Subject: Two-armed robot to play our yearly shogi match

Dear all,

Each year we stage a televised match between a professional and a shogi computer. We need a robot to make the computer's moves: two six-axis arms on one pedestal. We order one a year.

It must move, capture, drop and promote (turn over) wooden pieces without disturbing their neighbours, and find pieces that the opponent has set down crooked. The squares are 35 mm wide and 38 mm deep. Pieces are 22 to 28.5 mm wide and 7 to 10.5 mm thick, and the board's top is 300 mm above the stage. A capture with promotion may take 12 seconds.

After the match we use the arms with other tools. Each must reach 605 mm to the wrist centre and carry 4 kg, hand included, 100 mm from an ISO 9409-1-31.5-4-M5 flange. The match hands must lift 0.25 kg each and come off within five minutes.

The opponent sits opposite, so no arm may sag if power fails. Cameras are close: no cables or hoses along the arms, please. The pedestal may cover 520 by 350 mm without its cable plugs, and everything together may weigh 85 kg. It is bolted down from under the stage, but we learn only on the day where the joists lie.

The controllers are ours and stand in cabinets. They supply 200 V for 2,490 W of motors in all, 24 V, air at 0.39 MPa and vacuum 0.06 MPa below atmosphere.

We can pay about 150,000 euros without controllers. A small robot workshop will build it, with one fitter. Its printers take 350 mm and its tumbler 300 mm.

Kind regards,
The match office

# The design

**Turning a piece over**

Promotion decides the hands. Whatever lifts a piece from above can't also lay it down on that face, so the piece has to change hands in the air. Two grippers would fight for the same edges. Two suckers could do it, but only fingers centre a piece as they close. So the right hand grips and the left one sucks: the fingers hold the edges, the pad takes the free underside, and the left hand sets the piece down turned over. The camera rides on the left hand.

The fingers must fit between pieces. With kings on both neighbouring files there is 2 x 35 - 28.5 = 41.5 mm of room. My tips are 3 mm thick, open to 32 mm inside and 38 mm outside, and close to 19 mm. That leaves 1.75 mm a side. The pad leads the camera's hood by 15 mm. After its 6 mm stroke and with a 2 mm lip pressed flat it still leads by 7 mm, and a king stands only 3.5 mm above a pawn.

For 0.25 kg, a 12 mm piston at only 0.2 MPa, about half the supply, presses with 23 N. Two faces at a friction of 0.2 hold 2 x 0.2 x 23 = 9 N against 2.5 N. The pad's 13 mm mouth at 0.06 MPa holds 8 N.

**Two arms on a narrow foot**

A turning shoulder sweeps a radius of about 105 mm, so upright arms need well over 210 mm between their axes. I lean each arm outward by 10 degrees instead. The seats are then only 152 mm apart, yet the shoulder joints, 345 mm up the axes, are 272 mm apart. Upright axes at that spacing would stretch the stand's uprights from 296 to about 416 mm. The price is that J1 now carries some gravity.

With the outer file 140 mm off centre and the far rank 500 mm in front of the pedestal's centre, the wrist is √(500² + 276²) = 571 mm from the shoulder joint at nearly its height. The links are 305 and 300 mm long, the second with a 10 mm offset, and reach 605 mm.

The arms stand on two aluminium risers with sloping tops and a 25 mm aluminium plate. In steel, these 3.4 litres would add about 17 kg to an estimated 73 kg and break the 85 kg limit. Drilled feet would need known joists, so two slotted aluminium beams lie underneath, and the anchors slide along their lower slots. If both arms accelerate at full J2 torque, I estimate 600 N m of tipping. Over 118 mm and two M8 screws that is 2.5 kN each.

**Six joints with the cables inside**

With 4 kg, the arm straight out is J2's worst case: 4 x 9.81 x 0.775 = 30 N m, plus about 39 N m from some 12 kg of links. The motors are rated at 3000 rpm, and I count 70 % through each reducer.

- J1: 69 x sin 10° = 12 N m from the lean; 63 N m rated from 400 W through 80:1.
- J2: 69 N m; the motor gives 1.27 x 120 x 0.7 = 107 N m, and the reducer is rated at 87.
- J3: 18 N m of load plus about 11 of links; 40 N m rated from 200 W through 110:1.
- J4 and J5: 4 x 9.81 x 0.17 = 6.7 N m with the wrist bent; 17 and 10.5 N m rated.
- J6: the camera, about 0.5 kg at 87 mm, needs 0.4 N m; 3.3 N m rated.

J3 has the smallest screw margin among the larger outputs: six M5 at 7.5 kN on a 33 mm circle hold 6 x 7500 x 0.0165 x 0.15 = 111 N m by friction, against a peak of 82.

A motor in line with J2 would stick out past 150 mm on one side, where the cover now ends at 90. I therefore lay the motors of J2, J3 and J5 across the links and drive by toothed belt on the left. J1, J4 and J6 turn along the arm and get hollow motors and reducers, with the harness in a steel tube up the middle. J1's tube has a 20 mm bore, and its leads fill at most 45 % of it. The harness crosses J2, J3 and J5 through hollow pivots on the right. So belts lie under the left covers and cables under the right ones, and a clip on each side of these joints keeps movement away from the plugs.

The J2 reducer reaches 43 mm into the upper arm's hub, which must slide over it from the right. The shoulder's right cheek is therefore a casting of its own, dowelled and bolted on, and so is the upper arm's. At J5 the reducer enters from outside, and the forearm's fork can stay in one piece.

Motors with spring brakes and absolute encoders, greased reducers with crossed roller bearings, valves, gripper and connectors are bought.

**Making one a year**

The seven structural shapes have deep rooms for motors and cables. The upper arm alone would start as an 18 kg block, and a cutter couldn't reach all of its room. I sand-cast them in A356 with cores, 2 % draft and 2 mm of stock on milled faces. Wrist housing, hand frames and fingers are small and open, and are milled from 6061.

The price settles the covers. There are sixteen shapes in ABS, and moulds at perhaps 5,000 euros each would take over half the money, so they are printed and painted. The pedestal's shells are 460 mm wide and the printer takes 350, so front and rear are each glued from two prints. The floor plate is too long for the tumbler and gets its edges broken on the mill.

**Putting it together**

The stand is screwed up first. Each arm is built joint by joint from its base, with the right cheeks and their pivots going on once the elbow hangs in place. Then come forearm, wrist, harness and covers. Finished arms, at about 28 kg each a job for a hoist, are pinned and bolted to the risers, and panels and shells close the pedestal. A hand slides over a neck on the flange, plugs itself in, and is held by two M4 screws.

**Against the email**

- Reach 605 mm: met. The near ranks, where camera and shoulder come close, are to be tried.
- 4 kg at 100 mm: met by the rated torques above; the link masses are estimates.
- 0.25 kg a hand: met on paper, by more than three times, while the hand hangs plumb. Sideways, as in the handover, the pad holds by friction only; to be tested.
- Pieces and files: not shown yet. Pieces that stand straight and centred leave 1.75 mm beside each finger, but the errors of arm and camera still have to be added up against that. A king that stands 2 mm off centre, or is turned by about 15 degrees, can use up the gap. The left pad must then lift the piece and, for a promotion, first lay it where the fingers have room; these moves and their time are still to be planned. Pieces also narrow toward the head, and the fingers stop at 19 mm, so I must work out where they can hold the 22 mm ones. Finding crooked pieces with the camera, gripping between crooked kings, and the pad's seal on carved wood are to be tested.
- Capture with promotion in 12 s: planned at 9 s; to be tested.
- Drops: a task for the left pad, after a handover if the piece was captured promoted, but missing from the planned moves; to be added and tested.
- Flange: circle, threads and centring are met. The hand's pin and socket stand 34 and 18 mm proud of the face, so a tool without room for them needs both pulled first.
- Hand off in five minutes: two screws, and four more for the neck when another tool follows; to be tested.
- No sagging: every motor has a brake. J2's must hold 69 / 120 = 0.6 N m; to be tested.
- No cables along the arms: missed at the left hand. Up to the flange all but the camera's lead is hidden. The right hand's air tubes loop 29 mm out behind its frame, so a printed cover lies over them, held by the rear shroud's two screws. With J5 at its full 120 degrees, the cover's nearest corner still clears the forearm by 13 mm. Behind the left hand short loops remain visible, and the camera's bows up beside the wrist. Before release this hand needs a printed cover over its loops too, and the camera an angled plug so that its lead fits underneath; how far J5 can then still bend has to be worked out.
- Pedestal: 460 by about 301 mm over its sockets; met.
- Joists: those that cross the beams can be dodged along 436 mm of slot. One lengthwise under a slot would block its anchors, so a crossbar for that case has to be designed, and the slots' hold checked against 2.5 kN a screw.
- Mass: about 73 kg; met by estimate, to be weighed.
- Motors: 2 x (400 + 400 + 200 + 150 + 50 + 45) = 2,490 W; met.
- Price: not costed; to be added up against the 150,000 euros before release. Printed covers, castings and bought drives serve it.

Three weak spots stay. The J5 reducer is only 19 mm long and has to be made to order; a longer one would run into the J6 motor or widen the forearm. J1's stop bolt is meant for the drive's torque, not for a fast swing, and J2 and J3 have only their castings and two small bumpers to stop them, so the controller's limits must brake first. With people near the arms that isn't enough: before release all three joints need buffered stops that catch an arm at full speed with its 4 kg. Their size has to be worked out, and they may cost a few degrees of travel. The model still lacks these stops, as well as the cover over the left hand's loops, the camera's angled plug and the crossbar for a lengthwise joist. And one fitter has to thread the whole harness by hand.

design.py (build123d, millimetres) builds the pieces and their assembly, and ends with product, the parts list, where each made piece names the folder of its shop programs. Its other words: bodies: what moves as one, the first standing still; joins: how the copies of a body hold; joints: a tree, each at 0 in the pose drawn; stops: copies that meet at the end of a range; couples: gears, screws, belts and cables; springs: their two ends; cables: drawn only; order: each copy with the way it comes from, and how far; show: about six seconds of the product at work; stands: false if it is held, hung or bolted down; mounted: what a wall, door or bench holds; yearly: how many are made in a year; spec: the ratings, loads, sizes and flows of such a product; drives: what moves each axis; tools: tool points with their payload. Part 1 of 5:

FILE: design.py
"""Twin-arm shogi robot: two six-axis arms of 605 mm reach that lean apart on one pedestal.

Each link has its own frame: z along the link, y across the arm, x to its front.
The belt drives of J2, J3 and J5 lie on an arm's left (+y); its harness climbs the right (-y).
The right hand grips a piece; the left lifts one by suction and carries the camera.
"""
import math
from collections import defaultdict, namedtuple
from functools import cache

from build123d import *


TOP, SIDE, BACK = Plane.XY, Plane.XZ, Plane.YZ  # views with (u, v) = (x, y), (x, z), (y, z); their heights are z, y, x
FORE, AFT, LEFT, RIGHT, UP, DOWN = (1, 0, 0), (-1, 0, 0), (0, 1, 0), (0, -1, 0), (0, 0, 1), (0, 0, -1)
Holes = namedtuple("Holes", "view points d top bottom kind", defaults=["drill"])  # drill, spot, ream, tap, tap through
Pocket = namedtuple("Pocket", "view outline top bottom kind", defaults=["pocket"])  # pocket, face, seat, bore, lead-in
Gear = namedtuple("Gear", "size ratio flange thick body length proud pitch pilot circle count screw hub hub_circle hub_count hub_screw bore grams")
Motor = namedtuple("Motor", "watts d length pilot circle screw shaft reach bore grams")
Belt = namedtuple("Belt", "pitch small large width centres flange bore key y room")  # room: on each side of the belt
Input = namedtuple("Input", "bearing shaft outside width seal")
Clip = namedtuple("Clip", "link view at floor way lift bundle ears turn narrow", defaults=[0, 0, 0])  # narrow: the width of a flat bundle
Pivot = namedtuple("Pivot", "bearing bore outside width flange thick circle screw link floor grams")


def ring(count, circle, start=None, at=(0, 0)):
    turns = [math.radians((180 / count if start is None else start) + 360 * k / count) for k in range(count)]
    return [(at[0] + circle / 2 * math.cos(t), at[1] + circle / 2 * math.sin(t)) for t in turns]


def corners(u, v, at=(0, 0)):
    return [(at[0] + a * u, at[1] + b * v) for a, b in ((1, 1), (-1, 1), (-1, -1), (1, -1))]


# An outline is a list of circles (u, v, radius), anticlockwise and joined by tangents; a negative radius is a hollow.
def disc(d, at=(0, 0)):
    return [(*at, d / 2)]


def oblong(u0, u1, v0, v1, r):
    return [(u1 - r, v1 - r, r), (u0 + r, v1 - r, r), (u0 + r, v0 + r, r), (u1 - r, v0 + r, r)]


def slot(d, at, way):
    return [(*end, d / 2) for end in ring(2, 2 * BELT_TRAVEL, way, at)]


def facing(view, top, bottom):
    return Pocket(view, oblong(-300, 300, -300, 500, 1), top, bottom, "face")


# ================================================================ sizes
# ---- axes
LEAN, SEAT_Y, SEAT_Z = 10, 76, 163  # each arm leans outward from its seat on the risers
J2_Z, UPPER_ARM, J4_X, J4_Z, FOREARM, WRIST, FINGER_TIP = 345, 305, -10, 164.5, 135.5, 70, 151
LOAD_CENTRE, HAND_KG = 100, 0.25  # of the rated load, from the flange; what fingers or pad lift with a threefold margin
J2_AT, J3_AT, J4_AT, J5_AT = (0, J2_Z), (0, UPPER_ARM), (J4_X, 0), (0, FOREARM)
J2_POSE, J3_POSE = -48.5, 110.5  # at rest; J4 to J6 hang the hand plumb
RANGES = {1: (-170, 170), 2: (-120, 120), 3: (-125, 155), 4: (-270, 270), 5: (-120, 120), 6: (-360, 360)}
SPEEDS = {1: 425, 2: 283, 3: 309, 4: 425, 5: 327, 6: 680}
TORQUES = {1: (63, 137), 2: (87, 167), 3: (40, 82), 4: (17, 43), 5: (10.5, 23), 6: (3.3, 8.3)}  # rated, peak

# ---- general
WALL, SKIN, THIN_SKIN, COVER_BOSS, STOCK, DRAFT, LEAD_IN, SEAM = 6, 2.4, 1.8, 4, 2, 0.02, 0.5, 0.4
EDGE_BREAK = 0.4  # of cut edges that a hand meets, on pieces too large to tumble
CLEAR = {2.5: 2.9, 3: 3.4, 4: 4.5, 5: 5.5, 6: 6.6, 8: 9, 10: 11}  # ISO 273 medium
SINK = {2.5: 5, 3: 6.2, 4: 8, 5: 9.5, 6: 11, 8: 15, 10: 18}  # round ISO 4762 heads
PITCH = {2.5: 0.45, 3: 0.5, 4: 0.7, 5: 0.8, 6: 1, 8: 1.25, 10: 1.5}

# ---- drives
# J3's gear has the long cup of size 20 (40 / 82 N m), J5's the flat cup of size 17 (15 / 29 N m), which its 50 W motor doesn't use up
GEARS = {1: Gear(25, 80, 110, 10, 88, 44, 4, 63, 78, 99, 8, 5, 68, 44, 8, 6, 24, 1900),
         2: Gear(25, 100, 107, 10, 88, 44, 4, 63, 60, 96, 8, 5, 68, 44, 8, 6, 0, 1700),
         3: Gear(20, 100, 80, 7, 68, 38, 4, 51, 44, 69, 6, 5, 54, 33, 6, 5, 0, 980),
         4: Gear(17, 80, 70, 6, 55, 32, 4, 43, 48, 62.5, 6, 3, 44, 30, 6, 4, 16.5, 460),
         5: Gear(17, 80, 62, 5, 48, 19, 2.5, 43, 0, 55, 6, 2.5, 32, 22, 6, 3, 0, 240),
         6: Gear(11, 50, 50, 5, 36, 21, 2.5, 27, 30, 43, 4, 3, 28, 14, 6, 2.5, 8.2, 150)}
INPUTS = {1: Input(6807, 35, 47, 7, 4), 2: Input(6902, 15, 28, 7, 4), 3: Input(6902, 15, 28, 7, 4),
          4: Input(6705, 25, 32, 4, 4), 5: Input(688, 8, 16, 5, 3), 6: Input(6702, 15, 21, 4, 3)}  # ball bearings and lip seals of the gears' input shafts
# Rated at 3000 rpm. Less the drag of two lip seals, and through gears that pass 70 %, J4 gets (0.48 - 0.10) x 56 = 21 N m and J6 (0.143 - 0.035) x 35 = 3.8 N m
MOTORS = {1: Motor(400, 76, 80, 44, 67, 5, 30, 24, 24, 1900), 2: Motor(400, 56, 104, 26, 40, 4, 14, 28, 0, 1500),
          3: Motor(200, 56, 84, 26, 40, 4, 14, 27, 0, 1150), 4: Motor(150, 54, 78, 28, 37, 3, 21, 17, 16.5, 850),
          5: Motor(50, 38, 66, 20, 30, 3, 8, 16, 0, 430), 6: Motor(45, 32, 56, 14, 21, 2.5, 12.5, 12, 9.5, 245)}
STACKS = {1: (46, 18, 58), 2: (60, 23, 43), 3: (49, 18, 43), 4: (50, 15, 40), 5: (38, 15, 29), 6: (37, 8, 21)}  # lengths of stator and brake, diameter of the encoder
ADAPTERS = {1: (10, 2, 6), 4: (8, 2, 3), 6: (5, 1, 1.5)}  # thickness, depth of the gear's pilot, metal under the motor's screws
ADAPTER_PINS = {1: (4, 24, 8), 4: (3, 18, 6), 6: (3, 14, 5)}  # dowels that clock adapter and gear: diameter, length, depth in the link
HUB_PINS = {1: (5, 16, 8), 2: (5, 16, 8), 3: (5, 16, 8), 4: (4, 12, 6), 5: (3, 8, 5.5), 6: (2, 10, 4)}  # dowels of the outputs: diameter, length, depth in the gear
HUB_PIN_PLAY, HUB_PIN_ROOM = 0.03, 0.5  # they are pressed into the link; the gear's hole is so much wider and deeper
WASHERS = {4: (9, 4.3, 0.8), 5: (10, 5.3, 1), 6: (12, 6.4, 1.6)}  # ISO 7089, 300 HV
ZERO_PINS = {2: (4, (0, 46)), 3: (4, (-34.5, 0)), 4: (3, (27, -30)), 5: (3, (31, 0))}  # diameter and place of the holes that line up at a joint's zero
ADAPTER_COLLAR, MOTOR_FACE, MOTOR_BORE, MOTOR_LID = 36, 46, 60, 4
BELTS = {2: Belt(5, 20, 24, 12, 110, 1.2, 12, 4, 67, 0.75), 3: Belt(5, 20, 22, 12, 147.5, 1.2, 12, 4, 58, 0.75), 5: Belt(3, 20, 26, 6, 87, 0.8, 6, 2, 39.8, 0.6)}
FLANGE_RISE, FLANGE_FLARE = 2, 10  # of a pulley's flange: its height over the teeth, and the degrees by which it leans from the belt
GROOVES = {5: (1.14, 2.16, 1.65, 0.48), 3: (0.76, 1.28, 0.95, 0.28)}  # HTD 5M and 3M: pitch less outside diameter, depth, radii of bottom and tip
KEYS, END_WASHER = {4: (1.5, 1.8), 2: (0.8, 1)}, (16, 4.3, 1.5)  # DIN 6885: height over the shaft, depth in the hub
SPLINE_TEETH, SPLINE_DEPTH = 18, 0.5  # of the hollow motors' shafts
PIVOTS = {2: Pivot(6810, 50, 65, 7, 74, 4, 64, 4, 51, 60, 52), 3: Pivot(6807, 35, 47, 7, 54, 3, 46.5, 3, 43.5, 51, 29),
          5: Pivot(6706, 30, 37, 4, 48, 2, 41, 3, 25, 31, 8)}  # the output's screws and dowel pass through J5's bearing
PIVOT_FLOAT = 0.2  # all round a pivot in its cheek
SHAFT_PLAY, PRESS, GLUE, END_FLOAT = 0.04, 0.02, 0.1, 0.4
CORD, GLAND = 1.5, 1.15  # O-rings and the depth of their seats
SLEEVES = {1: (22, 20), 4: (15, 13), 6: (8, 7)}  # stainless tubes that keep the harness off the hollow shafts
BUSHES = {1: (25, 29, 3), 4: (18, 20.5, 3), 6: (11, 13, 2)}  # at their ends: seat, flange, its thickness
BUSH_PLAY, BUSH_PRESS, SLEEVE_FLOAT = 0.2, 0.08, 0.5
BELT_WAYS, BELT_TRAVEL = {2: -70, 3: -98}, 1.5  # from gear to motor; how far a motor slides each way to tension its belt
J2_MOTOR = ring(1, 2 * BELTS[2].centres, BELT_WAYS[2], J2_AT)[0]
J3_MOTOR = ring(1, 2 * BELTS[3].centres, BELT_WAYS[3], J3_AT)[0]
J5_MOTOR = (0, FOREARM - BELTS[5].centres)

# ---- floor beams, plate and risers
BEAM_X, BEAM_W, BEAM_H, BEAM_HALF = (-32, 56), 60, 40, 218
BEAM_SLOT = [(4.1, 0), (4.1, 4), (10, 4), (10, 8), (6, 12)]  # half width, depth: slot 8 of the 40 series
PLATE_ENDS, PLATE_TOP = {"rear": -98, "front": 116}, 65
PLATE = oblong(*PLATE_ENDS.values(), -204, 204, 70)
PLATE_BOLTS = [(x, y) for x in BEAM_X for y in (-172, 172)]
RISER_X, RISER_THICK, RISER_HALF, RISER_BOLTS = 72, 30, 148, (-120, 0, 120)
RISER_WINDOWS = [oblong(22, 100, 82, 122, 10), oblong(-100, -22, 82, 122, 10)]

# ---- pedestal
DECK, FOOT_R = 187, 85  # height of its roof along J1; the shoulder's round foot
PEDESTAL_SEAM, PEDESTAL_BACK, PEDESTAL_WALL, PEDESTAL_WAIST = (20, 3), -142, 3.6, 9  # the seam's x at the floor plate, and its slope
# height; back, half width and radius of the back corners; x, y and radius of the two lobes
PEDESTAL = [(0, -106, 220, 84, 15, 116, 115), (PLATE_TOP, -106, 214, 80, 14, 116, 114), (105, -108, 206, 72, 12, 116, 112), (145, -130, 176, 40, 10, 116, 109),
            (185, -157, 162, 24, 8, 116, 106), (250, -160, 168, 22, 5, 114, 100), (310, -160, 178, 22, 1, 108, 93), (370, -160, 184, 22, -2, 102, 88)]
PEDESTAL_ROOF = [(-175, 20, 88), (-130, 10, 55), (-90, 2, 25), (-45, 0, 15), (0, 0, 15), (45, 0, 15), (90, 0, 20), (135, 3, 40)]  # x, drop, width of the ridge
ANGLE, ANGLE_T, ANGLE_W, ANGLE_HOLES, ANGLE_Y = 20, 2, 16, (6.5, 14), (40, 120)  # brackets from the shells to the plate's edges
ANGLE_SECTION = [(0, 0), (ANGLE, 0), (ANGLE, ANGLE_T), (ANGLE_T, ANGLE_T), (ANGLE_T, ANGLE), (0, ANGLE)]
PEDESTAL_LUGS = {end: [(x - math.copysign(ANGLE_HOLES[0] - ANGLE_T, x), y) for y in ANGLE_Y] for end, x in PLATE_ENDS.items()}
PEDESTAL_FEET = {"rear": (8, 195), "front": (36, 195)}  # they rest on the plate

# ---- base and connector panel
BASE = [(0, 0, 65), (-72, 68, -22), (-133, 59, 8), (-133, -59, 8), (-72, -68, -22)]
BASE_ROOM = [(0, 0, 57), (-72, 68, -30), (-122, 46, 8), (-122, -46, 8), (-72, -68, -30)]
BASE_FOOT, BASE_FOOT_H, BASE_BOX_H, BASE_H = oblong(-90, 90, -72, 72, 14), 16, 158, 178
BASE_BOLTS, BASE_PINS = corners(RISER_X, 59), [(RISER_X, 35), (RISER_X, -35)]
J1_FACE, HUB_WEB = DECK + 4, 9
J1_SEAT = J1_FACE - GEARS[1].length - ADAPTERS[1][0]
STOP_AT, STOP_BUSH = (-94, 0), (13, 7)
PANEL_X, BACK_PLATE_T, PANEL_T = -136, 1.5, 3
PANEL, PANEL_WINDOW, PANEL_SCREWS = oblong(-65, 65, 20, 157, 6), oblong(-51, 51, 27, 148, 9), [(u, v) for u in (58.5, -58.5) for v in (27.5, 107, 150.5)]
MAIN_AT, MAIN_HOLE, MAIN_FLANGE = (-25, 67), (34, 66), 3.5
MAIN_HOOD = [(32, 26, 38), (54, 26, 38), (55, 28, 43), (64, 28, 43), (88, 27, 27), (101, 27, 26)]  # height over the panel, half width, half length
MAIN_GLAND, MAIN_CABLE = (44, 47, 104, 124), 21  # its nut: across flats and turned corners, from, to
MAIN_SCREWS = corners(20, 41, MAIN_AT)
ROUND_AT, ROUND_HOLE, ROUND_FLANGE, ROUND_SCREWS = [(34, 98), (26, 132)], 16.2, (26, 3), corners(10, 10)  # hand signals, Ethernet
AIR_AT, AIR_SCREWS = [(-43 + 12 * k, 135) for k in range(5)], [(u, v) for u in (-37, -19, -1) for v in (126.5, 143.5)]
AIR_BLOCK, AIR_BLOCK_T, FITTING = oblong(-49, 11, 123, 147, 8), 10, (9, 16)  # behind the panel; a fitting's diameter and height
BOARD_AT, BOARD, BOARD_T, BOARD_LIFT = (26, 56), (44, 52), 1.6, 8
BOARD_HOLES, BOARD_PLUGS = corners(17.5, 21.5), {"socket": (0, 13), "encoders": (0, -13), "battery": (12, 0)}
EARTH_STUD, EARTH_SCREW, GEAR_BOSS, LUG_T = (8, 96), (0, 128), 124, 0.8
BATTERY_AT, BATTERY_EARS = (-12, 114.5), 31

# ---- shoulder
FOOT_FLARE = [(FOOT_R, 208), (92, 250), (104, 300)]
SHOULDER = [(*J2_AT, 67), (-95, 255, -55), (-125, 170, 12), (140, 155, 8), (190, 275, -118)]
SHOULDER_GAP, SHOULDER_SIDE, SHOULDER_JOINT, SHOULDER_STEP = 52, 75, -38, 212
SADDLE = [(-110, 440, 30), (-125, 216, 30), (*J2_MOTOR, -34), (135, 281, 30), (110, 440, 30)]
SHOULDER_ROOM = [(-52, 207, 5), (56, 208, 6), (*J2_MOTOR, 27)]
SHOULDER_COVERS = {-1: [(*J2_AT, 64.5), (-5, 239, 25), (15, 246, 32)], 1: [(*J2_AT, 64.5), (-5, 239, 25), (*J2_MOTOR, 31)]}
SHOULDER_CROWN = (15, 22)  # height, and how far in it runs
SHOULDER_SCREWS = {-1: [(17, 400), (-47, 379), (-43, 307), (-25, 248), (27, 223), (46, 275), (58, 346)],
                   1: [(0, 403), (-41, 386), (-42, 305), (-24, 244), (2, 220), (61, 282), (58, 346)]}
SHOULDER_BOLTS = [((-37, 220), -60), ((3, 247), -60), ((69, 220), -46)]  # place, and the y of the head's seat
SHOULDER_PINS = [(-26, 226), (72, 232)]
FOOT_BOSS, STOP_LUG = [(-11, 202, 9), (9, 202, 9)], [(97, DECK + 2, 3), (96, 193, 3), (80, 209, 3), (73, DECK + 2, 3)]
CAP_VIEW = Plane(origin=(J2_MOTOR[0], 0, J2_MOTOR[1]), x_dir=(math.cos(math.radians(32)), 0, math.sin(math.radians(32))),
                 z_dir=(-math.sin(math.radians(32)), 0, math.cos(math.radians(32))))
CAP, CAP_SEAT, CAP_TOP, CAP_SCREWS = oblong(-78, 14, -34, 34, 24), 32.4, 34.2, [(-63, 21), (-63, -21)]
CAP_BOSS, CAP_FOOT = 10, 30.6  # under each sunk screw head: diameter, and the height of its seat

# ---- upper arm
ARM_BOW = (168, 133.5)  # centre of the hollow front, which clears the shoulder's hump at the end of J2's range
ARM = [(0, 0, 67), (*ARM_BOW, -145.5), (*J3_AT, 47), (425, 110, 500)]
ARM_GAP, ARM_SIDE, ARM_JOINT, ARM_STEP = 44, 64, -36, 71
ARM_FLANK = [(39, 20), (47, 80), (ARM_SIDE + 3, 140)]  # half width, height
# the flanks' rounded edges: z, x and y of the corner
ARM_EDGES = {1: [(42, -73.5, 45), (76, -73, 46.5), (110, -74, 55), (144, -72.5, 65), (178, -72, 68), (212, -70, 72)],
             -1: [(64, 46, 47.5), (89, 30, 49.5), (114, 23, 57), (140, 22, 66), (166, 27, 73)]}
SCOOP = [(-100, 380, 30), (-120, 122, 30), (-24, 163, -39.5), (63, 146, 30), (70, 380, 30)]
ARM_ROOM = [(30, 45, 8), (*ARM_BOW, -152.5), (*J3_MOTOR, 33), (-47, 125, 12), (-51, 45, 8)]
ARM_COVER, ARM_CROWN = [(-23, 172, 43), (*J3_AT, 45), (136, 210, 197)], (15, 20)
ARM_SCREWS = [(39.5, 305), (-38, 316), (-51.5, 247), (-59.5, 176), (13, 168), (26, 234)]
ARM_BOLTS = [((17, 80), -42), ((-59, 80), -42), ((12, 124), -50), ((-60, 122), -50)]
ARM_PINS = [(17, 102), (-63, 136)]
HATCH, HATCH_SEAT, HATCH_SCREWS = oblong(-34, 34, 14, 108, 7), -65, corners(28.5, 40, (0, 61))
HATCH_WINDOW, ARM_BACK, ARM_PADS = oblong(-17, 22, 68, 100, 7), -74.5, [(-22, 117), (22, 117)]
J2_FACE = SHOULDER_GAP - GEARS[2].length
ARM_DISH = (26, J2_FACE - 5)  # in the hub's web, for the heads of the screws that hold the casting on the mill: diameter, floor

# ---- elbow housing
ELBOW, ELBOW_CROWN, ELBOW_HUB = [(1, -5, 50), (-11, 210, 42)], (43, 24), 92
ELBOW_BACK, ELBOW_COVER_HALF, ELBOW_SCREWS = -38, 34, corners(26, 28.5, (1, 0))
ELBOW_WINDOW = oblong(-21, 23, -28, -2.5, 5)
ELBOW_WEB = oblong(-60, 60, -60, 20, 5)  # joins the J3 gear's cup to the walls beside it
ELBOW_PAD = [(-9, 36, 11), (9, 36, 11)]
J3_FACE, J4_FACE = ARM_GAP - GEARS[3].length, 3
J4_SEAT = J4_Z + J4_FACE - GEARS[4].length - ADAPTERS[4][0]

# ---- forearm and wrist
FORK, FORK_GAP, FORK_SIDE, FORK_ROOT, FORK_WALL = [(0, -40, 43.5), (*J5_AT, 40)], 26.5, 35, 82, 10
FORK_CROWN, FORK_COVER_CROWN = [(-37, 2.4), (-25, 1.2), (-12.5, 0.4), (0, 0), (12.5, 0.4), (25, 1.2), (37, 2.4)], (13.5, 20)
FORK_PANEL, FORK_PANEL_CROWN = [(0, 54, 24), (-17, 17, 7), (17, 17, 7)], [(-1.2, 0), (0.6, 2), (1.2, 5)]  # raised on each cover
FORK_SCREWS = [(34, 7), (-34, 7), (33.5, 108), (-33.5, 108), (0, FOREARM + 34.5)]
FORK_ROOM, FORK_WAY = oblong(-35, 35, FORK_WALL + STOCK, FORK_ROOT - 8, 9), [(0, 62, 18), (*J5_AT, 26)]
MOTOR_PLATE_Y, MOTOR_PLATE_T, MOTOR_PLATE_TRAVEL = 31, 3, 1
MOTOR_PLATE, MOTOR_PLATE_SLOTS = (72, 46, 5), corners(31, 16)  # it carries the J5 motor's heat into a ledge on each side, at about 0.7 K/W
LEDGES, LEDGE_Y = (-21, 24), 18  # the x of their edges, and their underside
J5_SEAT, FORK_HOLE = 33, 40
J5_FACE = J5_SEAT + GEARS[5].thick - GEARS[5].length
WRIST_R, WRIST_BACK, WRIST_CAP_HALF, WRIST_SCREWS = 42, -26, 32, corners(26, 11)
WRIST_LID, WRIST_LID_H, WRIST_RECESS = oblong(-15, 15, -20, 20, 3), 1.5, oblong(23, 45, -18, 18, 3)
WRIST_ROOM = [(18, -2, 8.5), (6, 2.3, 14), (-6, 2.3, 14), (-18, 1.5, 8.5), (-18, -2, 8.5), (-6, -6, 14), (6, -6, 14)]  # it leaves 1 behind the J5 bearing
WRIST_CAP_ROOM = oblong(-21.2, 21.2, -22, 17, 7)
FLANGE_D, FLANGE_RECESS, FLANGE_CIRCLE, FLANGE_T = 40, 20, 31.5, 11  # ISO 9409-1-31.5-4-M5
FLANGE_PIN = [(FLANGE_CIRCLE / 2, 0)]
COUPLER_D, COUPLER_Z, COUPLER_BACK, COUPLER_END = 16, 18, 8, 34  # the hand's plug: where it meets its socket, and where the arm's and the hand's leads end
J6_SEAT = WRIST - FLANGE_T - GEARS[6].length - ADAPTERS[6][0]

# ---- hands: z runs down from the flange, x to the rear
NECK_D, NECK_H, WING_H, FRAME_H, FRAME_X = 48, 28, 40, 58, 32
COLLAR_R, COLLAR_TOP, RIB_HALF, RIB_END = 28, 15, 10, 41  # the frame's collar round the neck, and the ribs that slope from it to the wings
COLLAR_SPLAY, COLLAR_SCREW_Z = 20, 20  # two screws in the collar's front, clear of forearm and camera, hold the hand on its neck
COLLAR_VIEWS = [Plane(Pos(0, 0, COLLAR_SCREW_Z) * Rot(0, 0, s * COLLAR_SPLAY) * Rot(0, -90, 0)) for s in (-1, 1)]
NECK_SPIGOT, NECK_SEAT, NECK_SINK = 46, 24, 10  # the neck's end in the collar, and the seats of the screws that go 6 into the flange
WING, FRAME = [(0, 0, 29.5), (10, 46, 6), (-10, 46, 6), (0, 0, 29.5), (-10, -46, 6), (10, -46, 6)], oblong(-FRAME_X, FRAME_X, -37, 37, 10)
TOOL_SCREWS, SHROUD_SCREWS, BRACKET_SCREWS = [(0, 28.5), (0, -28.5)], corners(25, 29), [(8, -45), (-8, -45)]
TOOL_SEAT = NECK_H + 5  # of their sunk heads
SHROUD = [(53, 39, 44, 16), (93, 35, 42, 15), (117, 27, 38, 13), (133, 15, 31, 10)]  # z, half depth, half width, corner
SHROUD_ARCH = (15, 6)  # width and height of the notch at the foot of each seam
LOOP_COVER, LOOP_EAR = (18, 68, 36, 78), 2  # over the right hand's air tubes: x from and to, half width, z of its foot; thickness under the screws' heads
HAND_PORTS, HAND_PORT_Z = (19, -19), 47.5
PORT_RING, GUIDE_RING, GUIDE_BORE = 4, 16, 15
CABLE_WAY, CABLE_WAY_Z = 10, 47
GRIPPER, JAW_H, JAW_Y, JAW_STROKE = (32, 66, 25), 6, 20, (-3, 3.5)
# open, the tips stand 32 apart and 38 overall: round a king of 28.5, and between two more on files 35 apart
FINGER = [(12.5, 89), (32.5, 89), (32.5, 94), (17.5, 94), (17.5, 126), (15, 138), (15.5, 143), (15.5, FINGER_TIP - 3), (14, FINGER_TIP), (12.5, FINGER_TIP)]
FINGER_W, FINGER_SCREWS = 10, [(0, 23.3), (0, 29.3)]
# at full stroke and with its lip flat the pad still leads the camera's hood by 7; a king stands 3.5 higher than a pawn
PAD_TIP, GUIDE_STEP, GUIDE_END, STEM_D, STEM_STROKE = 157, 116, 140, 8, 6
STEM_SPRING = {"wire": 1, "outer": 13, "active_coils": 12, "free_length": 68, "fitted_length": GUIDE_STEP - 4 - FRAME_H}
CAMERA_AT, CAMERA_D, LENS_D, HOOD_NECK, BRACKET_T = (-10, -87), 40, 28, 35, 10
HOOD = [(CAMERA_D, 98), (73, 116), (73, 142)]
LIGHT = (65, 36, 128, 140)  # outside, inside, from, to
LIGHT_VIEW, LIGHT_PLUG = Plane(Pos(0, 0, (LIGHT[2] + LIGHT[3]) / 2) * Rot(0, 0, 35) * Rot(0, 90, 0)), (5, 8)  # the plug passes through the hood's wall

# ---- harness
LEADS = {"J1": 6, "J2": 6, "J3": 6, "J4": 4.5, "J5": 4.5, "J6": 4.5, "bus": 3, "next bus": 3, "valves": 3, "air": 4, "Ethernet": 3, "tube": 2, "tool": 2}
# A motor's plug has 2 x 4 walled cavities at 4.2 or 3 mm pitch: three phases and earth, an empty pair, then the brake's pair
PLUGS = {"Motor plug": ((19, 11, 12.5), (17, 8.5, 9.5)), "Wrist motor plug": ((14, 9, 9), (12.5, 6.5, 7)), "Signal plug": ((8, 7, 7), (7, 4, 3))}  # hood, keyed nose
SOCKET_WALL = 2
# power and encoder socket on a motor's tail: x, y, the way that the lead runs, and how far it stands proud
SOCKETS = {1: [(0, -21.5, 0, 8), (0, 21, 0, 0)], 2: [(-5, -3.5, 90, 8), (-16.5, -1.5, 90, 8)], 3: [(-10.5, -4, -90, 8), (15, 0, -90, 0)], 5: [(17, 3, 90, 0), (6, 2, 90, 0)]}
# J4 and J6 lie out of a finger's reach: their flying leads plug into twin sockets right under the elbow's and the forearm's cover
J4_OUTLETS, J6_OUTLET, J6_OUTLET_Z = [(-11, -10), (-14.5, -4.5)], oblong(-22.5, -12, 2, 8, 2.3), (-2, 8)
TWIN_SOCKET, TWIN_PLUGS, TWIN_SCREWS, TWIN_FLANGE = (15, 22, 16), (-5, 6), [(4, 18), (-4, 18)], 2
TWIN_SEATS = {"Elbow socket": Plane((8, -15, ELBOW_BACK), x_dir=AFT, z_dir=DOWN), "Forearm socket": Plane((-27, -26.5, 56), x_dir=AFT, z_dir=RIGHT)}
SOCKET_BOSS, SOCKET_SEAT, SOCKET_SEAT_Y = oblong(-42, -19.5, 33, 44, 3), oblong(-35.5, -15, 30, 48, 3.5), TWIN_SEATS["Forearm socket"].origin.Y  # in the forearm
# The hand's valve is too long for the elbow, and lies on a pad under the upper arm's cable cover
VALVE, VALVE_AT, VALVE_SEAT, VALVE_SCREWS, VALVE_PLUG = (22, 70, 10), (-30, 227), -55, [(0, -31), (0, -12)], (0, 27)
VALVE_PORTS, BARB = {"air": (-16, -22, -1), "tube": (21, -30, 1), "tool": (15, -20, 1)}, 9  # its elbows: x, y, and the way that the barb points
COIL, COIL_AT, COIL_PITCH, COIL_TURNS = (18, 15.2), (0, -1.8, -15), 5.2, 3  # of the hand's lines round the J6 encoder: half axes, and where it starts
ELBOW_WALL, PEG, RIBS = -34, (5, 4.5), 0.15  # the elbow's inner right side; the fir-tree foot of a clip without ears; how tight barbs and crush ribs sit
WRIST_FLOOR = 10
CLIPS = {"Base clip": Clip(0, TOP, (-62, 0), 9, 1, 22, 20, turn=-90),
         "Shoulder clip": Clip(1, SIDE, (-10, 280), -PIVOTS[2].floor - STOCK, -1, 13, 19, ears=16),
         "Hatch clip": Clip(2, SIDE, (-22, 85), ARM_JOINT, 1, 13, 16, turn=180),
         "Upper arm clip": Clip(2, SIDE, (2, 238), -PIVOTS[3].floor - STOCK, -1, 12, 12, ears=13),
         "Elbow clip": Clip(3, SIDE, (-11, 26), ELBOW_WALL, 1, 19, 13, turn=180),
         "Ledge clip": Clip(4, SIDE, (-26, 38), LEDGE_Y, -1, 12.5, 9.5, turn=20),
         "Forearm clip": Clip(4, SIDE, (0, FORK_ROOT - 4), -PIVOTS[5].floor, -1, 8.5, 9),
         "J6 lead clip": Clip(5, TOP, (-20, -3), WRIST_FLOOR, -1, 7, 8, turn=180, narrow=5),
         "Wrist clip": Clip(5, TOP, (20.5, -2), WRIST_FLOOR, -1, 21, 6, turn=180)}


# ================================================================ machined features of each piece
def gear_ring(axis, at=(0, 0)):
    return ring(GEARS[axis].count, GEARS[axis].circle, at=at) if axis != 5 else ring(GEARS[5].count, GEARS[5].circle, 0, at)


def hub_ring(axis, at=(0, 0)):
    if axis == 5:  # six of a ring of ten, whose heads stand on either side of the J6 motor
        return [p for k, p in enumerate(ring(10, GEARS[axis].hub_circle, 0, at)) if k % 5 not in (2, 3)]
    return ring(GEARS[axis].hub_count, GEARS[axis].hub_circle, at=at)


def hub_pin(axis):
    return ring(1, GEARS[axis].hub_circle, 90 * (axis == 5))


def adapter_pin(axis, at=(0, 0)):
    return ring(1, GEARS[axis].circle, 0, at)


def adapter_pin_hole(axis, at, seat):
    d, _, deep = ADAPTER_PINS[axis]
    return Holes(TOP, adapter_pin(axis, at), d, seat, seat - deep - 1, "ream")


def zero_hole(axis, at, top, bottom):
    d, (u, v) = ZERO_PINS[axis]
    return Holes(SIDE if axis in BELTS else TOP, [(at[0] + u, at[1] + v)], d, top, bottom, "ream")


def clip_screws(name):
    return ring(2, 2 * CLIPS[name].ears, 0, CLIPS[name].at)


def twin_screws(name, view):
    return [tuple(view.to_local_coords(TWIN_SEATS[name].from_local_coords(p)))[:2] for p in TWIN_SCREWS]


def valve_outline(more, radius):
    return [(*p, radius) for p in corners(VALVE[0] / 2 + more - radius, VALVE[1] / 2 + more - radius, VALVE_AT)]


def motor_ring(axis, at=(0, 0)):
    return ring(4, MOTORS[axis].circle, at=at)


def slot_ring(axis, at):
    """The screws of a sliding motor: one between the belt's runs and three outside them, where a key reaches them."""
    return ring(4, MOTORS[axis].circle, BELT_WAYS[axis], at)


def drive_cheek(axis, at, motor, inside):
    """A left cheek's floor: the gear's screws, and slots in which the motor slides to tension its belt."""
    floor, m, way = PIVOTS[axis].floor, MOTORS[axis], BELT_WAYS[axis]
    return {"gear screw seats": Holes(SIDE, gear_ring(axis, at), SINK[5], floor + STOCK + 1, floor, "spot"),
            "gear screws": Holes(SIDE, gear_ring(axis, at), CLEAR[5], floor, inside - STOCK),
            "motor screw seat": Pocket(SIDE, slot(m.circle + 9.6, motor, way), floor + 15, floor),
            "motor pilot slot": Pocket(SIDE, slot(m.pilot + 0.2, motor, way), floor, inside - STOCK - 1),
            **{f"motor slot {k}": Pocket(SIDE, slot(CLEAR[4], p, way), floor, inside - 0.5) for k, p in enumerate(slot_ring(axis, motor), 1)},
            "motor seat": Holes(SIDE, [motor], MOTOR_FACE + 2 * BELT_TRAVEL + 1, inside - STOCK - 1, inside, "spot"),
            "gear face": Pocket(SIDE, disc(GEARS[axis].flange + 12, at), inside - STOCK - 1, inside),
            "gear pilot": Pocket(SIDE, disc(GEARS[axis].pilot, at), inside, floor + STOCK + 1, "seat")}


def pivot_seat(axis, at, inside):
    """The bore is cut from the left, in one set-up with the support's dowel holes or with the J5 gear's seat."""
    p = PIVOTS[axis]
    return {"pivot face": Pocket(SIDE, disc(p.flange + 2, at), -p.floor - STOCK - 1, -p.floor),
            "pivot bore": Pocket(SIDE, disc(p.bore + 3, at), 1 - inside, -p.floor - 1, "seat"),
            "pivot mouth": Pocket(SIDE, disc(p.bore + 3, at), -p.floor, 2 * LEAD_IN - p.floor, "lead-in"),
            "pivot screws": Holes(SIDE, ring(4, p.circle, at=at), p.screw, -inside, -p.floor, "tap through")}


def hub_seats(axis, face, heads, mouth):
    """In a link between two cheeks: the gear's output on the left, the support bearing on the right."""
    g, p = GEARS[axis], PIVOTS[axis]
    return {"output pilot": Pocket(SIDE, disc(g.hub), mouth, face, "seat"),
            "output screws": Holes(SIDE, hub_ring(axis), CLEAR[g.hub_screw], face, heads - STOCK - 1),
            "output dowel": Holes(SIDE, hub_pin(axis), HUB_PINS[axis][0], face, heads - STOCK - 1, "ream"),
            "way to the output screws": Pocket(SIDE, disc(p.outside - 3.5), -p.link, heads),
            "bearing seat": Pocket(SIDE, disc(p.outside - PRESS), -p.link, p.width - p.link, "seat")}


def support_joint(bolts, pins, joint, side):
    return {"joint face": facing(SIDE, joint + STOCK + 1, joint), "dowels": Holes(SIDE, pins, 4.03, joint, joint - 6.5, "ream"),
            "cover face": facing(SIDE, -side - STOCK - 1, -side),
            **{f"bolt seat {k}": Holes(SIDE, [p], SINK[5], -side, seat, "spot") for k, (p, seat) in enumerate(bolts, 1)},
            **{f"bolt {k}": Holes(SIDE, [p], CLEAR[5], joint, seat) for k, (p, seat) in enumerate(bolts, 1)}}


PLATE_CUTS = {"beam bolt seats": Holes(TOP, PLATE_BOLTS, SINK[8], PLATE_TOP, PLATE_TOP - 11, "spot"),
              "beam bolts": Holes(TOP, PLATE_BOLTS, CLEAR[8], BEAM_H, PLATE_TOP - 11),
              "riser bolt seats": Holes(TOP, [(x, y) for x in (-RISER_X, RISER_X) for y in RISER_BOLTS], SINK[10], BEAM_H, BEAM_H + 11, "spot"),
              "riser bolts": Holes(TOP, [(x, y) for x in (-RISER_X, RISER_X) for y in RISER_BOLTS], CLEAR[10], PLATE_TOP, BEAM_H + 11),
              **{f"{end} bracket room {y}": Pocket(TOP, oblong(x - ANGLE - 3, x + ANGLE + 3, y - ANGLE_W / 2 - 1, y + ANGLE_W / 2 + 1, 4.5), PLATE_TOP, PLATE_TOP - 7)
                 for end, x in PLATE_ENDS.items() for side in (-1, 1) for y in (side * ANGLE_Y[0], side * ANGLE_Y[1])},
              **{f"{end} bracket screws": Holes(BACK, [(side * y, PLATE_TOP - ANGLE_HOLES[1]) for side in (-1, 1) for y in ANGLE_Y], 4, x, x - math.copysign(13, x), "tap")
                 for end, x in PLATE_ENDS.items()}}
ANGLE_CUTS = {"shell screw": Holes(TOP, [(ANGLE_HOLES[0], 0)], CLEAR[4], 0, ANGLE_T), "plate screw": Holes(BACK, [(0, ANGLE_HOLES[1])], CLEAR[4], 0, ANGLE_T)}
BASE_CUTS = {"mounting face": facing(TOP, -STOCK - 1, 0), "foot bolts": Holes(TOP, BASE_BOLTS, CLEAR[10], 0, BASE_FOOT_H),
             "locating pin": Holes(TOP, BASE_PINS[:1], 6.03, 0, 11, "ream"), "clocking pin": Holes(TOP, BASE_PINS[1:], 6.2, 0, 11, "spot"),
             "top face": facing(TOP, BASE_H + STOCK + 1, BASE_H),
             "gear room": Pocket(TOP, disc(GEARS[1].flange + 2), BASE_H, J1_SEAT + 10),
             "gear seat": Pocket(TOP, disc(GEARS[1].flange + 0.1), J1_SEAT + 10, J1_SEAT, "seat"),
             "gear screws": Holes(TOP, gear_ring(1), 5, J1_SEAT, J1_SEAT - 13, "tap"),
             "adapter dowel": adapter_pin_hole(1, (0, 0), J1_SEAT), "clip": Holes(TOP, [CLIPS["Base clip"].at], PEG[0], 0, CLIPS["Base clip"].floor),
             "stop bolt": Holes(TOP, [STOP_AT], 8, BASE_H, BASE_H - 19, "tap"),
             "foot bolt seats": Holes(TOP, BASE_BOLTS, SINK[10], BASE_FOOT_H + 1, BASE_FOOT_H - STOCK, "spot"),
             "panel face": facing(BACK, PANEL_X - 6, PANEL_X), "window": Pocket(BACK, PANEL_WINDOW, PANEL_X, PANEL_X + 14),
             "earth screw": Holes(BACK, [EARTH_SCREW], 4, -GEAR_BOSS / 2, 11 - GEAR_BOSS / 2, "tap"),
             "panel screws": Holes(BACK, PANEL_SCREWS, 4, PANEL_X, PANEL_X + 10, "tap")}
SHOULDER_CUTS = {"foot face": facing(TOP, DECK - STOCK - 2, DECK + 1),
                 "output pilot": Pocket(TOP, disc(GEARS[1].hub), DECK + 1, J1_FACE, "seat"),
                 "output screws": Holes(TOP, hub_ring(1), CLEAR[6], J1_FACE, J1_FACE + 12),
                 "output dowel": Holes(TOP, hub_pin(1), HUB_PINS[1][0], J1_FACE, J1_FACE + 14, "ream"),
                 "cable bush": Holes(TOP, [(0, 0)], BUSHES[1][0], J1_FACE, J1_FACE + 14, "ream"),
                 "cable bush seat": Holes(TOP, [(0, 0)], BUSHES[1][1] + 3, J1_FACE + 12, J1_FACE + HUB_WEB, "spot"),
                 **{f"{name} screw seats": Holes(TOP, hub_ring(1)[k::2], WASHERS[6][0] + 1, J1_FACE + 12, J1_FACE + HUB_WEB, "spot") for k, name in enumerate(("odd", "even"))},
                 "motor bore": Pocket(SIDE, disc(MOTOR_BORE, J2_MOTOR), SHOULDER_JOINT - STOCK - 1, SHOULDER_GAP - STOCK, "bore"),
                 "cover face": Pocket(SIDE, oblong(-90, 100, SHOULDER_STEP - 3, 430, 10), SHOULDER_SIDE + 15, SHOULDER_SIDE),
                 "cover screws": Holes(SIDE, SHOULDER_SCREWS[1], 3, SHOULDER_SIDE, SHOULDER_SIDE - 8, "tap"),
                 "joint face": Pocket(SIDE, oblong(-100, 100, SHOULDER_STEP, 290, 10), SHOULDER_JOINT - STOCK - 1, SHOULDER_JOINT),
                 "support bolts": Holes(SIDE, [p for p, _ in SHOULDER_BOLTS], 5, SHOULDER_JOINT, SHOULDER_JOINT + 11, "tap"),
                 "dowels": Holes(SIDE, SHOULDER_PINS, 4, SHOULDER_JOINT, SHOULDER_JOINT + 8, "ream"),
                 "cap screws": Holes(CAP_VIEW, CAP_SCREWS, 3, CAP_FOOT, CAP_FOOT - 8, "tap"),
                 **drive_cheek(2, J2_AT, J2_MOTOR, SHOULDER_GAP)}
SHOULDER_SUPPORT_CUTS = {**support_joint(SHOULDER_BOLTS, SHOULDER_PINS, SHOULDER_JOINT, SHOULDER_SIDE), **pivot_seat(2, J2_AT, SHOULDER_GAP),
                         "cover screws": Holes(SIDE, SHOULDER_SCREWS[-1], 3, -SHOULDER_SIDE, 8 - SHOULDER_SIDE, "tap"),
                         "J2 zero": zero_hole(2, J2_AT, -SHOULDER_GAP, -PIVOTS[2].floor - STOCK - 1),
                         "clip screws": Holes(SIDE, clip_screws("Shoulder clip"), 3, -PIVOTS[2].floor - STOCK, -SHOULDER_GAP - 3, "tap")}
ARM_CUTS = {"cover face": facing(SIDE, ARM_SIDE + STOCK + 1, ARM_SIDE),
            "left hub face": Pocket(SIDE, disc(144), PIVOTS[2].link + STOCK + 1, PIVOTS[2].link),
            "right hub face": facing(SIDE, -PIVOTS[2].link - STOCK - 1, -PIVOTS[2].link),
            "cover screws": Holes(SIDE, ARM_SCREWS, 3, ARM_SIDE, ARM_SIDE - 8, "tap"),
            "joint face": Pocket(SIDE, oblong(-95, 60, ARM_STEP, 230, 10), -PIVOTS[2].link, ARM_JOINT),
            "support bolts": Holes(SIDE, [p for p, _ in ARM_BOLTS], 5, ARM_JOINT, ARM_JOINT + 14, "tap"),
            "dowels": Holes(SIDE, ARM_PINS, 4, ARM_JOINT, ARM_JOINT + 8, "ream"),
            "upper hatch screws": Holes(BACK, HATCH_SCREWS[:2], 3, HATCH_SEAT, HATCH_SEAT + 7, "tap through"),
            "lower hatch screws": Holes(BACK, HATCH_SCREWS[2:], 3, HATCH_SEAT, HATCH_SEAT + 7, "tap"),
            "bumpers": Holes(BACK, ARM_PADS, 4, ARM_BACK - 1, ARM_BACK + 6),
            "J2 zero": zero_hole(2, (0, 0), -PIVOTS[2].link, 6 - PIVOTS[2].link),
            **hub_seats(2, J2_FACE, J2_FACE - HUB_WEB, J2_FACE + 3), **drive_cheek(3, J3_AT, J3_MOTOR, ARM_GAP),
            "way to the output screws": Pocket(SIDE, disc(PIVOTS[2].outside - 3.5), -PIVOTS[2].link, ARM_JOINT),
            "output screw seats": Holes(SIDE, hub_ring(2), WASHERS[6][0] + 1, J2_FACE - HUB_WEB - STOCK - 1, J2_FACE - HUB_WEB, "spot"),
            "clamp holes": Holes(SIDE, ring(3, 13), CLEAR[6], ARM_DISH[1], J2_FACE - HUB_WEB - STOCK)}
ARM_SUPPORT_CUTS = {**support_joint(ARM_BOLTS, ARM_PINS, ARM_JOINT, ARM_SIDE), **pivot_seat(3, J3_AT, ARM_GAP),
                    "cover screws": Holes(SIDE, ARM_SCREWS, 3, -ARM_SIDE, 8 - ARM_SIDE, "tap"),
                    "J3 zero": zero_hole(3, J3_AT, -ARM_GAP, -PIVOTS[3].floor - STOCK - 1),
                    "hatch clip": Holes(SIDE, [CLIPS["Hatch clip"].at], PEG[0], ARM_JOINT, ARM_JOINT - PEG[1] - 0.5, "spot"),
                    "valve seat": Pocket(SIDE, valve_outline(2, 6.5), VALVE_SEAT - STOCK - 1, VALVE_SEAT),
                    "valve screws": Holes(SIDE, [(VALVE_AT[0] + u, VALVE_AT[1] + v) for u, v in VALVE_SCREWS], 3, VALVE_SEAT, VALVE_SEAT + 7.5, "tap"),
                    "clip screws": Holes(SIDE, clip_screws("Upper arm clip"), 3, -PIVOTS[3].floor - STOCK, -ARM_GAP - 3, "tap")}
ELBOW_CUTS = {"left face": facing(SIDE, PIVOTS[3].link + STOCK + 1, PIVOTS[3].link), "right face": facing(SIDE, -PIVOTS[3].link - STOCK - 1, -PIVOTS[3].link),
              "flange room": Pocket(SIDE, disc(GEARS[3].flange + 2), PIVOTS[3].link, ARM_GAP - GEARS[3].thick - 0.6),
              "gear room": Pocket(SIDE, disc(GEARS[3].body + 2), ARM_GAP - GEARS[3].thick, J3_FACE + 3),
              **hub_seats(3, J3_FACE, J3_FACE - 6, J3_FACE + 3),
              "front face": facing(TOP, J4_Z + STOCK + 2, J4_Z - 0.5),
              "J3 zero": zero_hole(3, (0, 0), -PIVOTS[3].link, 6 - PIVOTS[3].link), "J4 zero": zero_hole(4, J4_AT, J4_Z - 0.5, J4_Z - 7),
              "clip": Holes(SIDE, [CLIPS["Elbow clip"].at], PEG[0], -PIVOTS[3].link, ELBOW_WALL + 1),
              "J4 gear room": Pocket(TOP, disc(GEARS[4].flange + 2, J4_AT), J4_Z - 0.5, J4_SEAT + 14),
              "J4 gear seat": Pocket(TOP, disc(GEARS[4].flange, J4_AT), J4_SEAT + 14, J4_SEAT, "seat"), "adapter dowel": adapter_pin_hole(4, J4_AT, J4_SEAT),
              "J4 motor way": Pocket(TOP, disc(MOTORS[4].d + 1, J4_AT), J4_SEAT, J4_SEAT - 14),
              "J4 gear screws": Holes(TOP, gear_ring(4, J4_AT), 3, J4_SEAT, J4_SEAT - 8, "tap"),
              "cover seat": Pocket(TOP, oblong(-52, 54, -ELBOW_COVER_HALF, ELBOW_COVER_HALF, 10), -56, ELBOW_BACK),
              "window": Pocket(TOP, ELBOW_WINDOW, ELBOW_BACK, ELBOW_BACK + 10),
              "socket screws": Holes(TOP, twin_screws("Elbow socket", TOP), 3, ELBOW_BACK, ELBOW_BACK + 6, "tap"),
              "cover screws": Holes(TOP, ELBOW_SCREWS, 3, ELBOW_BACK, ELBOW_BACK + 7, "tap")}
MOTOR_PLATE_SEAT = [(*p, MOTOR_PLATE[2] + 0.5) for p in corners(MOTOR_PLATE[0] / 2 - MOTOR_PLATE[2], MOTOR_PLATE[1] / 2 - MOTOR_PLATE[2] + MOTOR_PLATE_TRAVEL, J5_MOTOR)]
MOTOR_PLATE_SCREWS = [(J5_MOTOR[0] + u, J5_MOTOR[1] + v) for u, v in MOTOR_PLATE_SLOTS]
FORK_CUTS = {"rear face": facing(TOP, -STOCK - 2, 0.5), "output pilot": Pocket(TOP, disc(GEARS[4].hub), 0.5, J4_FACE, "seat"),
             "output screws": Holes(TOP, hub_ring(4), CLEAR[4], J4_FACE, FORK_WALL + STOCK + 1),
             "output dowel": Holes(TOP, hub_pin(4), HUB_PINS[4][0], J4_FACE, FORK_WALL + 5, "ream"),
             "cable bush": Holes(TOP, [(0, 0)], BUSHES[4][0], J4_FACE, FORK_WALL + 5, "ream"),
             "J4 zero": zero_hole(4, (0, 0), 0.5, FORK_WALL + 5), "J5 zero": zero_hole(5, J5_AT, -FORK_SIDE, 1 - FORK_GAP),
             "clip": Holes(SIDE, [CLIPS["Forearm clip"].at], PEG[0], -PIVOTS[5].floor, PEG[1] + 0.5 - PIVOTS[5].floor, "spot"),
             "way to the output screws": Holes(TOP, [(0, 0)], FORK_HOLE, FORK_ROOT + 2, FORK_WALL, "spot"),
             "left face": facing(SIDE, FORK_SIDE + STOCK + 1, FORK_SIDE), "right face": facing(SIDE, -FORK_SIDE - STOCK - 1, -FORK_SIDE),
             "gear face": Pocket(SIDE, disc(GEARS[5].flange + 0.6, J5_AT), FORK_SIDE, J5_SEAT),
             "gear seat": Pocket(SIDE, disc(GEARS[5].body, J5_AT), J5_SEAT, FORK_GAP - 1, "seat"),
             "gear screws": Holes(SIDE, gear_ring(5, J5_AT), GEARS[5].screw, J5_SEAT, FORK_GAP, "tap through"),
             "motor plate seat": Pocket(SIDE, MOTOR_PLATE_SEAT, FORK_SIDE, MOTOR_PLATE_Y),
             "ledge clip": Holes(SIDE, [CLIPS["Ledge clip"].at], PEG[0], MOTOR_PLATE_Y, LEDGE_Y - 1),
             "socket seat": Pocket(SIDE, SOCKET_SEAT, -FORK_SIDE, SOCKET_SEAT_Y),
             "socket screws": Holes(SIDE, twin_screws("Forearm socket", SIDE), 3, SOCKET_SEAT_Y, SOCKET_SEAT_Y + 6, "tap"),
             "motor plate screws": Holes(SIDE, MOTOR_PLATE_SCREWS, 3, MOTOR_PLATE_Y, MOTOR_PLATE_Y - 9, "tap"),
             "left cover screws": Holes(SIDE, FORK_SCREWS, 2.5, FORK_SIDE, FORK_SIDE - 6.5, "tap"),
             "right cover screws": Holes(SIDE, FORK_SCREWS, 2.5, -FORK_SIDE, 6.5 - FORK_SIDE, "tap"),
             **pivot_seat(5, J5_AT, FORK_GAP), "pivot face": Pocket(SIDE, FORK_WAY, -FORK_SIDE, -PIVOTS[5].floor),
             "pivot screws": Holes(SIDE, ring(4, PIVOTS[5].circle, at=J5_AT), PIVOTS[5].screw, -PIVOTS[5].floor, -FORK_GAP, "tap through")}
J5_HEADS, J5_MOUTH = J5_FACE - 2.8, J5_FACE + GEARS[5].proud - 0.5
WRIST_CUTS = {"gear room": Pocket(SIDE, disc(GEARS[5].body + 1), PIVOTS[5].link, J5_MOUTH), **hub_seats(5, J5_FACE, J5_HEADS, J5_MOUTH),
              "J5 zero": zero_hole(5, (0, 0), -PIVOTS[5].link, 6 - PIVOTS[5].link), "adapter dowel": adapter_pin_hole(6, (0, 0), J6_SEAT),
              "clips": Holes(TOP, [CLIPS[name].at for name in ("Wrist clip", "J6 lead clip")], PEG[0], WRIST_FLOOR, WRIST_FLOOR + PEG[1] + 0.5, "spot"),
              "cable room": Pocket(TOP, WRIST_ROOM, WRIST_BACK, WRIST_FLOOR), "adapter seat": Pocket(TOP, disc(ADAPTER_COLLAR), J6_SEAT, J6_SEAT - 2.5, "seat"),
              "motor bore": Pocket(TOP, disc(MOTORS[6].d + 0.4), J6_SEAT - 2.5, WRIST_FLOOR - 1),
              "outlet way": Pocket(TOP, [(u, v, r + 1) for u, v, r in J6_OUTLET], J6_SEAT, WRIST_FLOOR - 1),
              "J6 gear screws": Holes(TOP, gear_ring(6), 3, J6_SEAT, J6_SEAT - 8, "tap"),
              "cap screws": Holes(TOP, WRIST_SCREWS, 3, WRIST_BACK, WRIST_BACK + 8, "tap")}
FLANGE_CUTS = {"tool screws": Holes(TOP, ring(4, FLANGE_CIRCLE), 5, 0, -8.6, "tap"), "tool pin": Holes(TOP, FLANGE_PIN, 5, 0, -7, "ream"),
               "output dowel": Holes(TOP, hub_pin(6), HUB_PINS[6][0], 2.5 - FLANGE_T, -1 - FLANGE_T, "ream"),
               "output screws": Holes(TOP, hub_ring(6), CLEAR[2.5], 2.5 - FLANGE_T, -FLANGE_T)}

NECK_CUTS = {"tool screw seats": Holes(TOP, ring(4, FLANGE_CIRCLE), NECK_SINK, NECK_H, NECK_SEAT, "spot"),
             "tool screws": Holes(TOP, ring(4, FLANGE_CIRCLE), CLEAR[5], NECK_SEAT, 0), "tool pin": Holes(TOP, FLANGE_PIN, 5.03, NECK_H, -2, "ream"),
             **{f"collar screw {k}": Holes(view, [(0, 0)], 4, NECK_SPIGOT / 2, NECK_SPIGOT / 2 - 9, "tap") for k, view in enumerate(COLLAR_VIEWS, 1)}}
RIB_SLOPE = [(COLLAR_R + 2, COLLAR_TOP - 7, 6.5), (RIB_END + 8, COLLAR_TOP - 7, 6.5), (RIB_END + 4, NECK_H - 6.8, 6.5)]  # what is cut from the left rib
FRAME_CUTS = {"neck seat": Pocket(TOP, disc(NECK_SPIGOT), COLLAR_TOP, NECK_H, "seat"), "tool pin": Holes(TOP, FLANGE_PIN, 5.03, NECK_H, NECK_H + 8, "ream"),
              "plug seat": Pocket(TOP, disc(COUPLER_D), NECK_H, COUPLER_END, "seat"),
              **{f"{name} rib": Pocket(BACK, [(s * y, z, r) for y, z, r in RIB_SLOPE[::s]], RIB_HALF + 5, -RIB_HALF - 5) for s, name in ((1, "left"), (-1, "right"))},
              **{f"collar screw {k}": Holes(view, [(0, 0)], CLEAR[4], COLLAR_R, NECK_SPIGOT / 2 - 1) for k, view in enumerate(COLLAR_VIEWS, 1)},
              "cable room": Holes(TOP, [(0, 0)], COUPLER_D - 2, COUPLER_END, FRAME_H - 4, "spot"), "vacuum port": Holes(TOP, [(0, 0)], 3, FRAME_H, FRAME_H - 4, "tap through"),
              "cable way": Holes(BACK, [(0, CABLE_WAY_Z)], CABLE_WAY, FRAME_X, 4, "spot"),
              "ports": Holes(BACK, [(y, HAND_PORT_Z) for y in HAND_PORTS], 5, FRAME_X, FRAME_X - 8, "tap"),
              "air ways": Holes(BACK, [(y, HAND_PORT_Z) for y in HAND_PORTS], 3.5, FRAME_X, 0), "air outlets": Holes(TOP, [(0, y) for y in HAND_PORTS], 3.5, FRAME_H, HAND_PORT_Z - 2),
              "O-ring seats": Holes(TOP, [(0, y) for y in HAND_PORTS], PORT_RING + 2 * CORD, FRAME_H, FRAME_H - GLAND, "spot"),
              "gripper screw seats": Holes(TOP, TOOL_SCREWS, SINK[4], COLLAR_TOP, TOOL_SEAT, "spot"),
              "gripper screws": Holes(TOP, TOOL_SCREWS, CLEAR[4], TOOL_SEAT, FRAME_H), "shroud screws": Holes(TOP, SHROUD_SCREWS, CLEAR[3], FRAME_H, WING_H),
              "bracket screws": Holes(TOP, BRACKET_SCREWS, CLEAR[4], NECK_H, WING_H)}
BRACKET = [(*CAMERA_AT, 23), (11, -43, 5), (-11, -43, 5)]
BRACKET_CUTS = {"hood seat": Pocket(TOP, disc(HOOD_NECK, CAMERA_AT), WING_H + BRACKET_T, WING_H - 0.5, "seat"),
                "screws": Holes(TOP, BRACKET_SCREWS, 4, WING_H, WING_H + BRACKET_T, "tap through"),
                "set screw": Holes(SIDE, [(CAMERA_AT[0], WING_H + BRACKET_T / 2)], 4, CAMERA_AT[1] - 23, CAMERA_AT[1] - 16, "tap through")}
HOOD_CUTS = {"lens set screw": Holes(SIDE, [(0, 60)], 3, -CAMERA_D / 2, 1 - LENS_D / 2, "tap through"),
             "light set screw": Holes(SIDE, [(0, LIGHT_VIEW.origin.Z)], 3, -HOOD[1][0] / 2, 1 - LIGHT[0] / 2, "tap through"),
             "light plug": Holes(LIGHT_VIEW, [(0, 0)], LIGHT_PLUG[0] + 0.5, HOOD[1][0] / 2, LIGHT[0] / 2 - 1)}
GUIDE_CUTS = {"screws": Holes(TOP, TOOL_SCREWS, 4, FRAME_H, FRAME_H + 7, "tap through")}
FINGER_CUTS = {"screws": Holes(TOP, FINGER_SCREWS, CLEAR[3], FINGER[0][1], FINGER[2][1])}
PANEL_CUTS = {"socket screws": Holes(TOP, MAIN_SCREWS, 3, PANEL_T, 0, "tap through"),
              "round socket screws": Holes(TOP, [(x + u, y + v) for x, y in ROUND_AT for u, v in ROUND_SCREWS], 3, PANEL_T, 0, "tap through"),
              "board posts": Holes(TOP, [(BOARD_AT[0] + u, BOARD_AT[1] + v) for u, v in BOARD_HOLES], 3, PANEL_T, 0, "tap through"),
              "battery screws": Holes(TOP, ring(2, 2 * BATTERY_EARS, 0, BATTERY_AT), 3, PANEL_T, 0, "tap through")}
AIR_BLOCK_CUTS = {"ports": Holes(TOP, AIR_AT, 5, PANEL_T + AIR_BLOCK_T, PANEL_T, "tap through"),
                  "screws": Holes(TOP, AIR_SCREWS, 3, PANEL_T + AIR_BLOCK_T, PANEL_T, "tap through")}


def adapter_cuts(axis):
    (thick, pilot, under), g, m = ADAPTERS[axis], GEARS[axis], MOTORS[axis]
    cuts = {"gear screws": Holes(TOP, gear_ring(axis), CLEAR[g.screw], thick, 0), "dowel": Holes(TOP, adapter_pin(axis), ADAPTER_PINS[axis][0] + 0.03, thick, -1, "ream")}
    if axis == 1:  # its motor is screwed on from below
        return cuts | {"motor screws": Holes(TOP, motor_ring(axis), m.screw, thick - pilot, 0, "tap through")}
    return cuts | {"motor screw seats": Holes(TOP, motor_ring(axis), SINK[m.screw], thick - pilot, under, "spot"),
                   "motor screws": Holes(TOP, motor_ring(axis), CLEAR[m.screw], under, 0)}


# ---- turned pieces: (outside, inside), each a list of (diameter, z) with z rising
def broken(d, z0, z1, ends=(1, 1), inside=False, c=LEAD_IN):
    """A cylinder with a chamfer at the ends marked 1."""
    edge = d + (2 * c if inside else -2 * c)
    return ([(edge, z0), (d, z0 + c)] if ends[0] else [(d, z0)]) + ([(d, z1 - c), (edge, z1)] if ends[1] else [(d, z1)])


def adapter_profile(axis):
    (thick, pilot, _), g, m = ADAPTERS[axis], GEARS[axis], MOTORS[axis]
    outside = broken(g.flange - SHAFT_PLAY, 0, thick)
    inside = broken(m.pilot, 0, thick - pilot, (1, 0), True) + broken(g.pilot, thick - pilot, thick, (0, 1), True, 0.3)
    if axis == 6:
        return broken(ADAPTER_COLLAR - SHAFT_PLAY, -2, 0, (1, 0), c=0.3) + outside, [(m.d + 1, -2), (m.d + 1, 0)] + inside
    return outside, inside


def pivot_profile(axis):
    p = PIVOTS[axis]
    step = p.floor - p.link
    return (broken(p.flange, -p.thick, 0, (1, 0)) + broken(p.bore + 3 - 2 * PIVOT_FLOAT, 0, step - END_FLOAT, (0, 1), c=0.3)
            + broken(p.bore - SHAFT_PLAY, step - END_FLOAT, step + p.width, (0, 1)),
            broken(p.bore - 5, -p.thick, step + p.width, inside=True, c=0.8))


def bush_profile(axis):
    """A seat for the sleeve behind a flared mouth."""
    (sleeve, bore), (seat, flange, thick) = SLEEVES[axis], BUSHES[axis]
    return (broken(flange, -thick, 0, (1, 0), c=0.3) + broken(seat + BUSH_PRESS, 0, MOTOR_LID, (0, 1), c=0.3),
            [(bore + 3.4, -thick), (bore + 1, 0.6 - thick), (bore, 1.8 - thick), (bore, 0)] + broken(sleeve + BUSH_PLAY, 0, MOTOR_LID, (0, 1), True, 0.3))


FLANGE_PROFILE = (broken(FLANGE_D - 0.02, -FLANGE_T - 1.5, 0),
                  broken(GEARS[6].hub, -FLANGE_T - 1.5, -FLANGE_T, (1, 0), True, 0.3) + broken(SLEEVES[6][0] + BUSH_PLAY, -FLANGE_T, 2.5 - FLANGE_T, (0, 0)) + broken(FLANGE_RECESS, 2.5 - FLANGE_T, 0, (0, 1), True))
NECK_PROFILE = (broken(FLANGE_RECESS - SHAFT_PLAY, -4, 0, (1, 0)) + broken(NECK_D, 0, COLLAR_TOP - 0.5, (1, 0), c=1.5) + broken(NECK_SPIGOT - SHAFT_PLAY, COLLAR_TOP - 0.5, NECK_H, (0, 1), c=1),
                broken(COUPLER_D, -4, NECK_H, inside=True))
GUIDE_BORES = [(GUIDE_RING + 2 * CORD, GLAND), (GUIDE_BORE, GUIDE_STEP - FRAME_H)]
GUIDE_PROFILE = (broken(66, FRAME_H, FRAME_H + 7, (1, 0)) + [(26, FRAME_H + 7), (26, 100), (18, 124)] + broken(18, 124, GUIDE_END, (0, 1))[1:],
                 broken(GUIDE_BORES[0][0], FRAME_H, FRAME_H + GLAND, (0, 0)) + [(GUIDE_BORE, FRAME_H + GLAND), (GUIDE_BORE, GUIDE_STEP), (STEM_D, GUIDE_STEP), (STEM_D, GUIDE_END)])
STEM_PROFILE = (broken(14, GUIDE_STEP - 4, GUIDE_STEP, (1, 0)) + broken(STEM_D - 0.05, GUIDE_STEP, PAD_TIP - 3, (0, 1), c=0.3),
                [(5.5, GUIDE_STEP - 4), (5.5, PAD_TIP - 3)])
HOOD_PROFILE = (broken(HOOD_NECK - SHAFT_PLAY, WING_H, WING_H + BRACKET_T, (1, 0)) + [(CAMERA_D, WING_H + BRACKET_T)] + HOOD,
                broken(LENS_D, WING_H, HOOD[0][1], (1, 0), True) + [(LIGHT[0] - 4, HOOD[1][1] + 2), (LIGHT[0] - 4, LIGHT[2])] + broken(LIGHT[0], LIGHT[2], HOOD[-1][1], (0, 1), True))
STOP_PROFILE = (broken(STOP_BUSH[0], 0, STOP_BUSH[1], c=0.3), [(8.5, 0), (8.5, STOP_BUSH[1])])
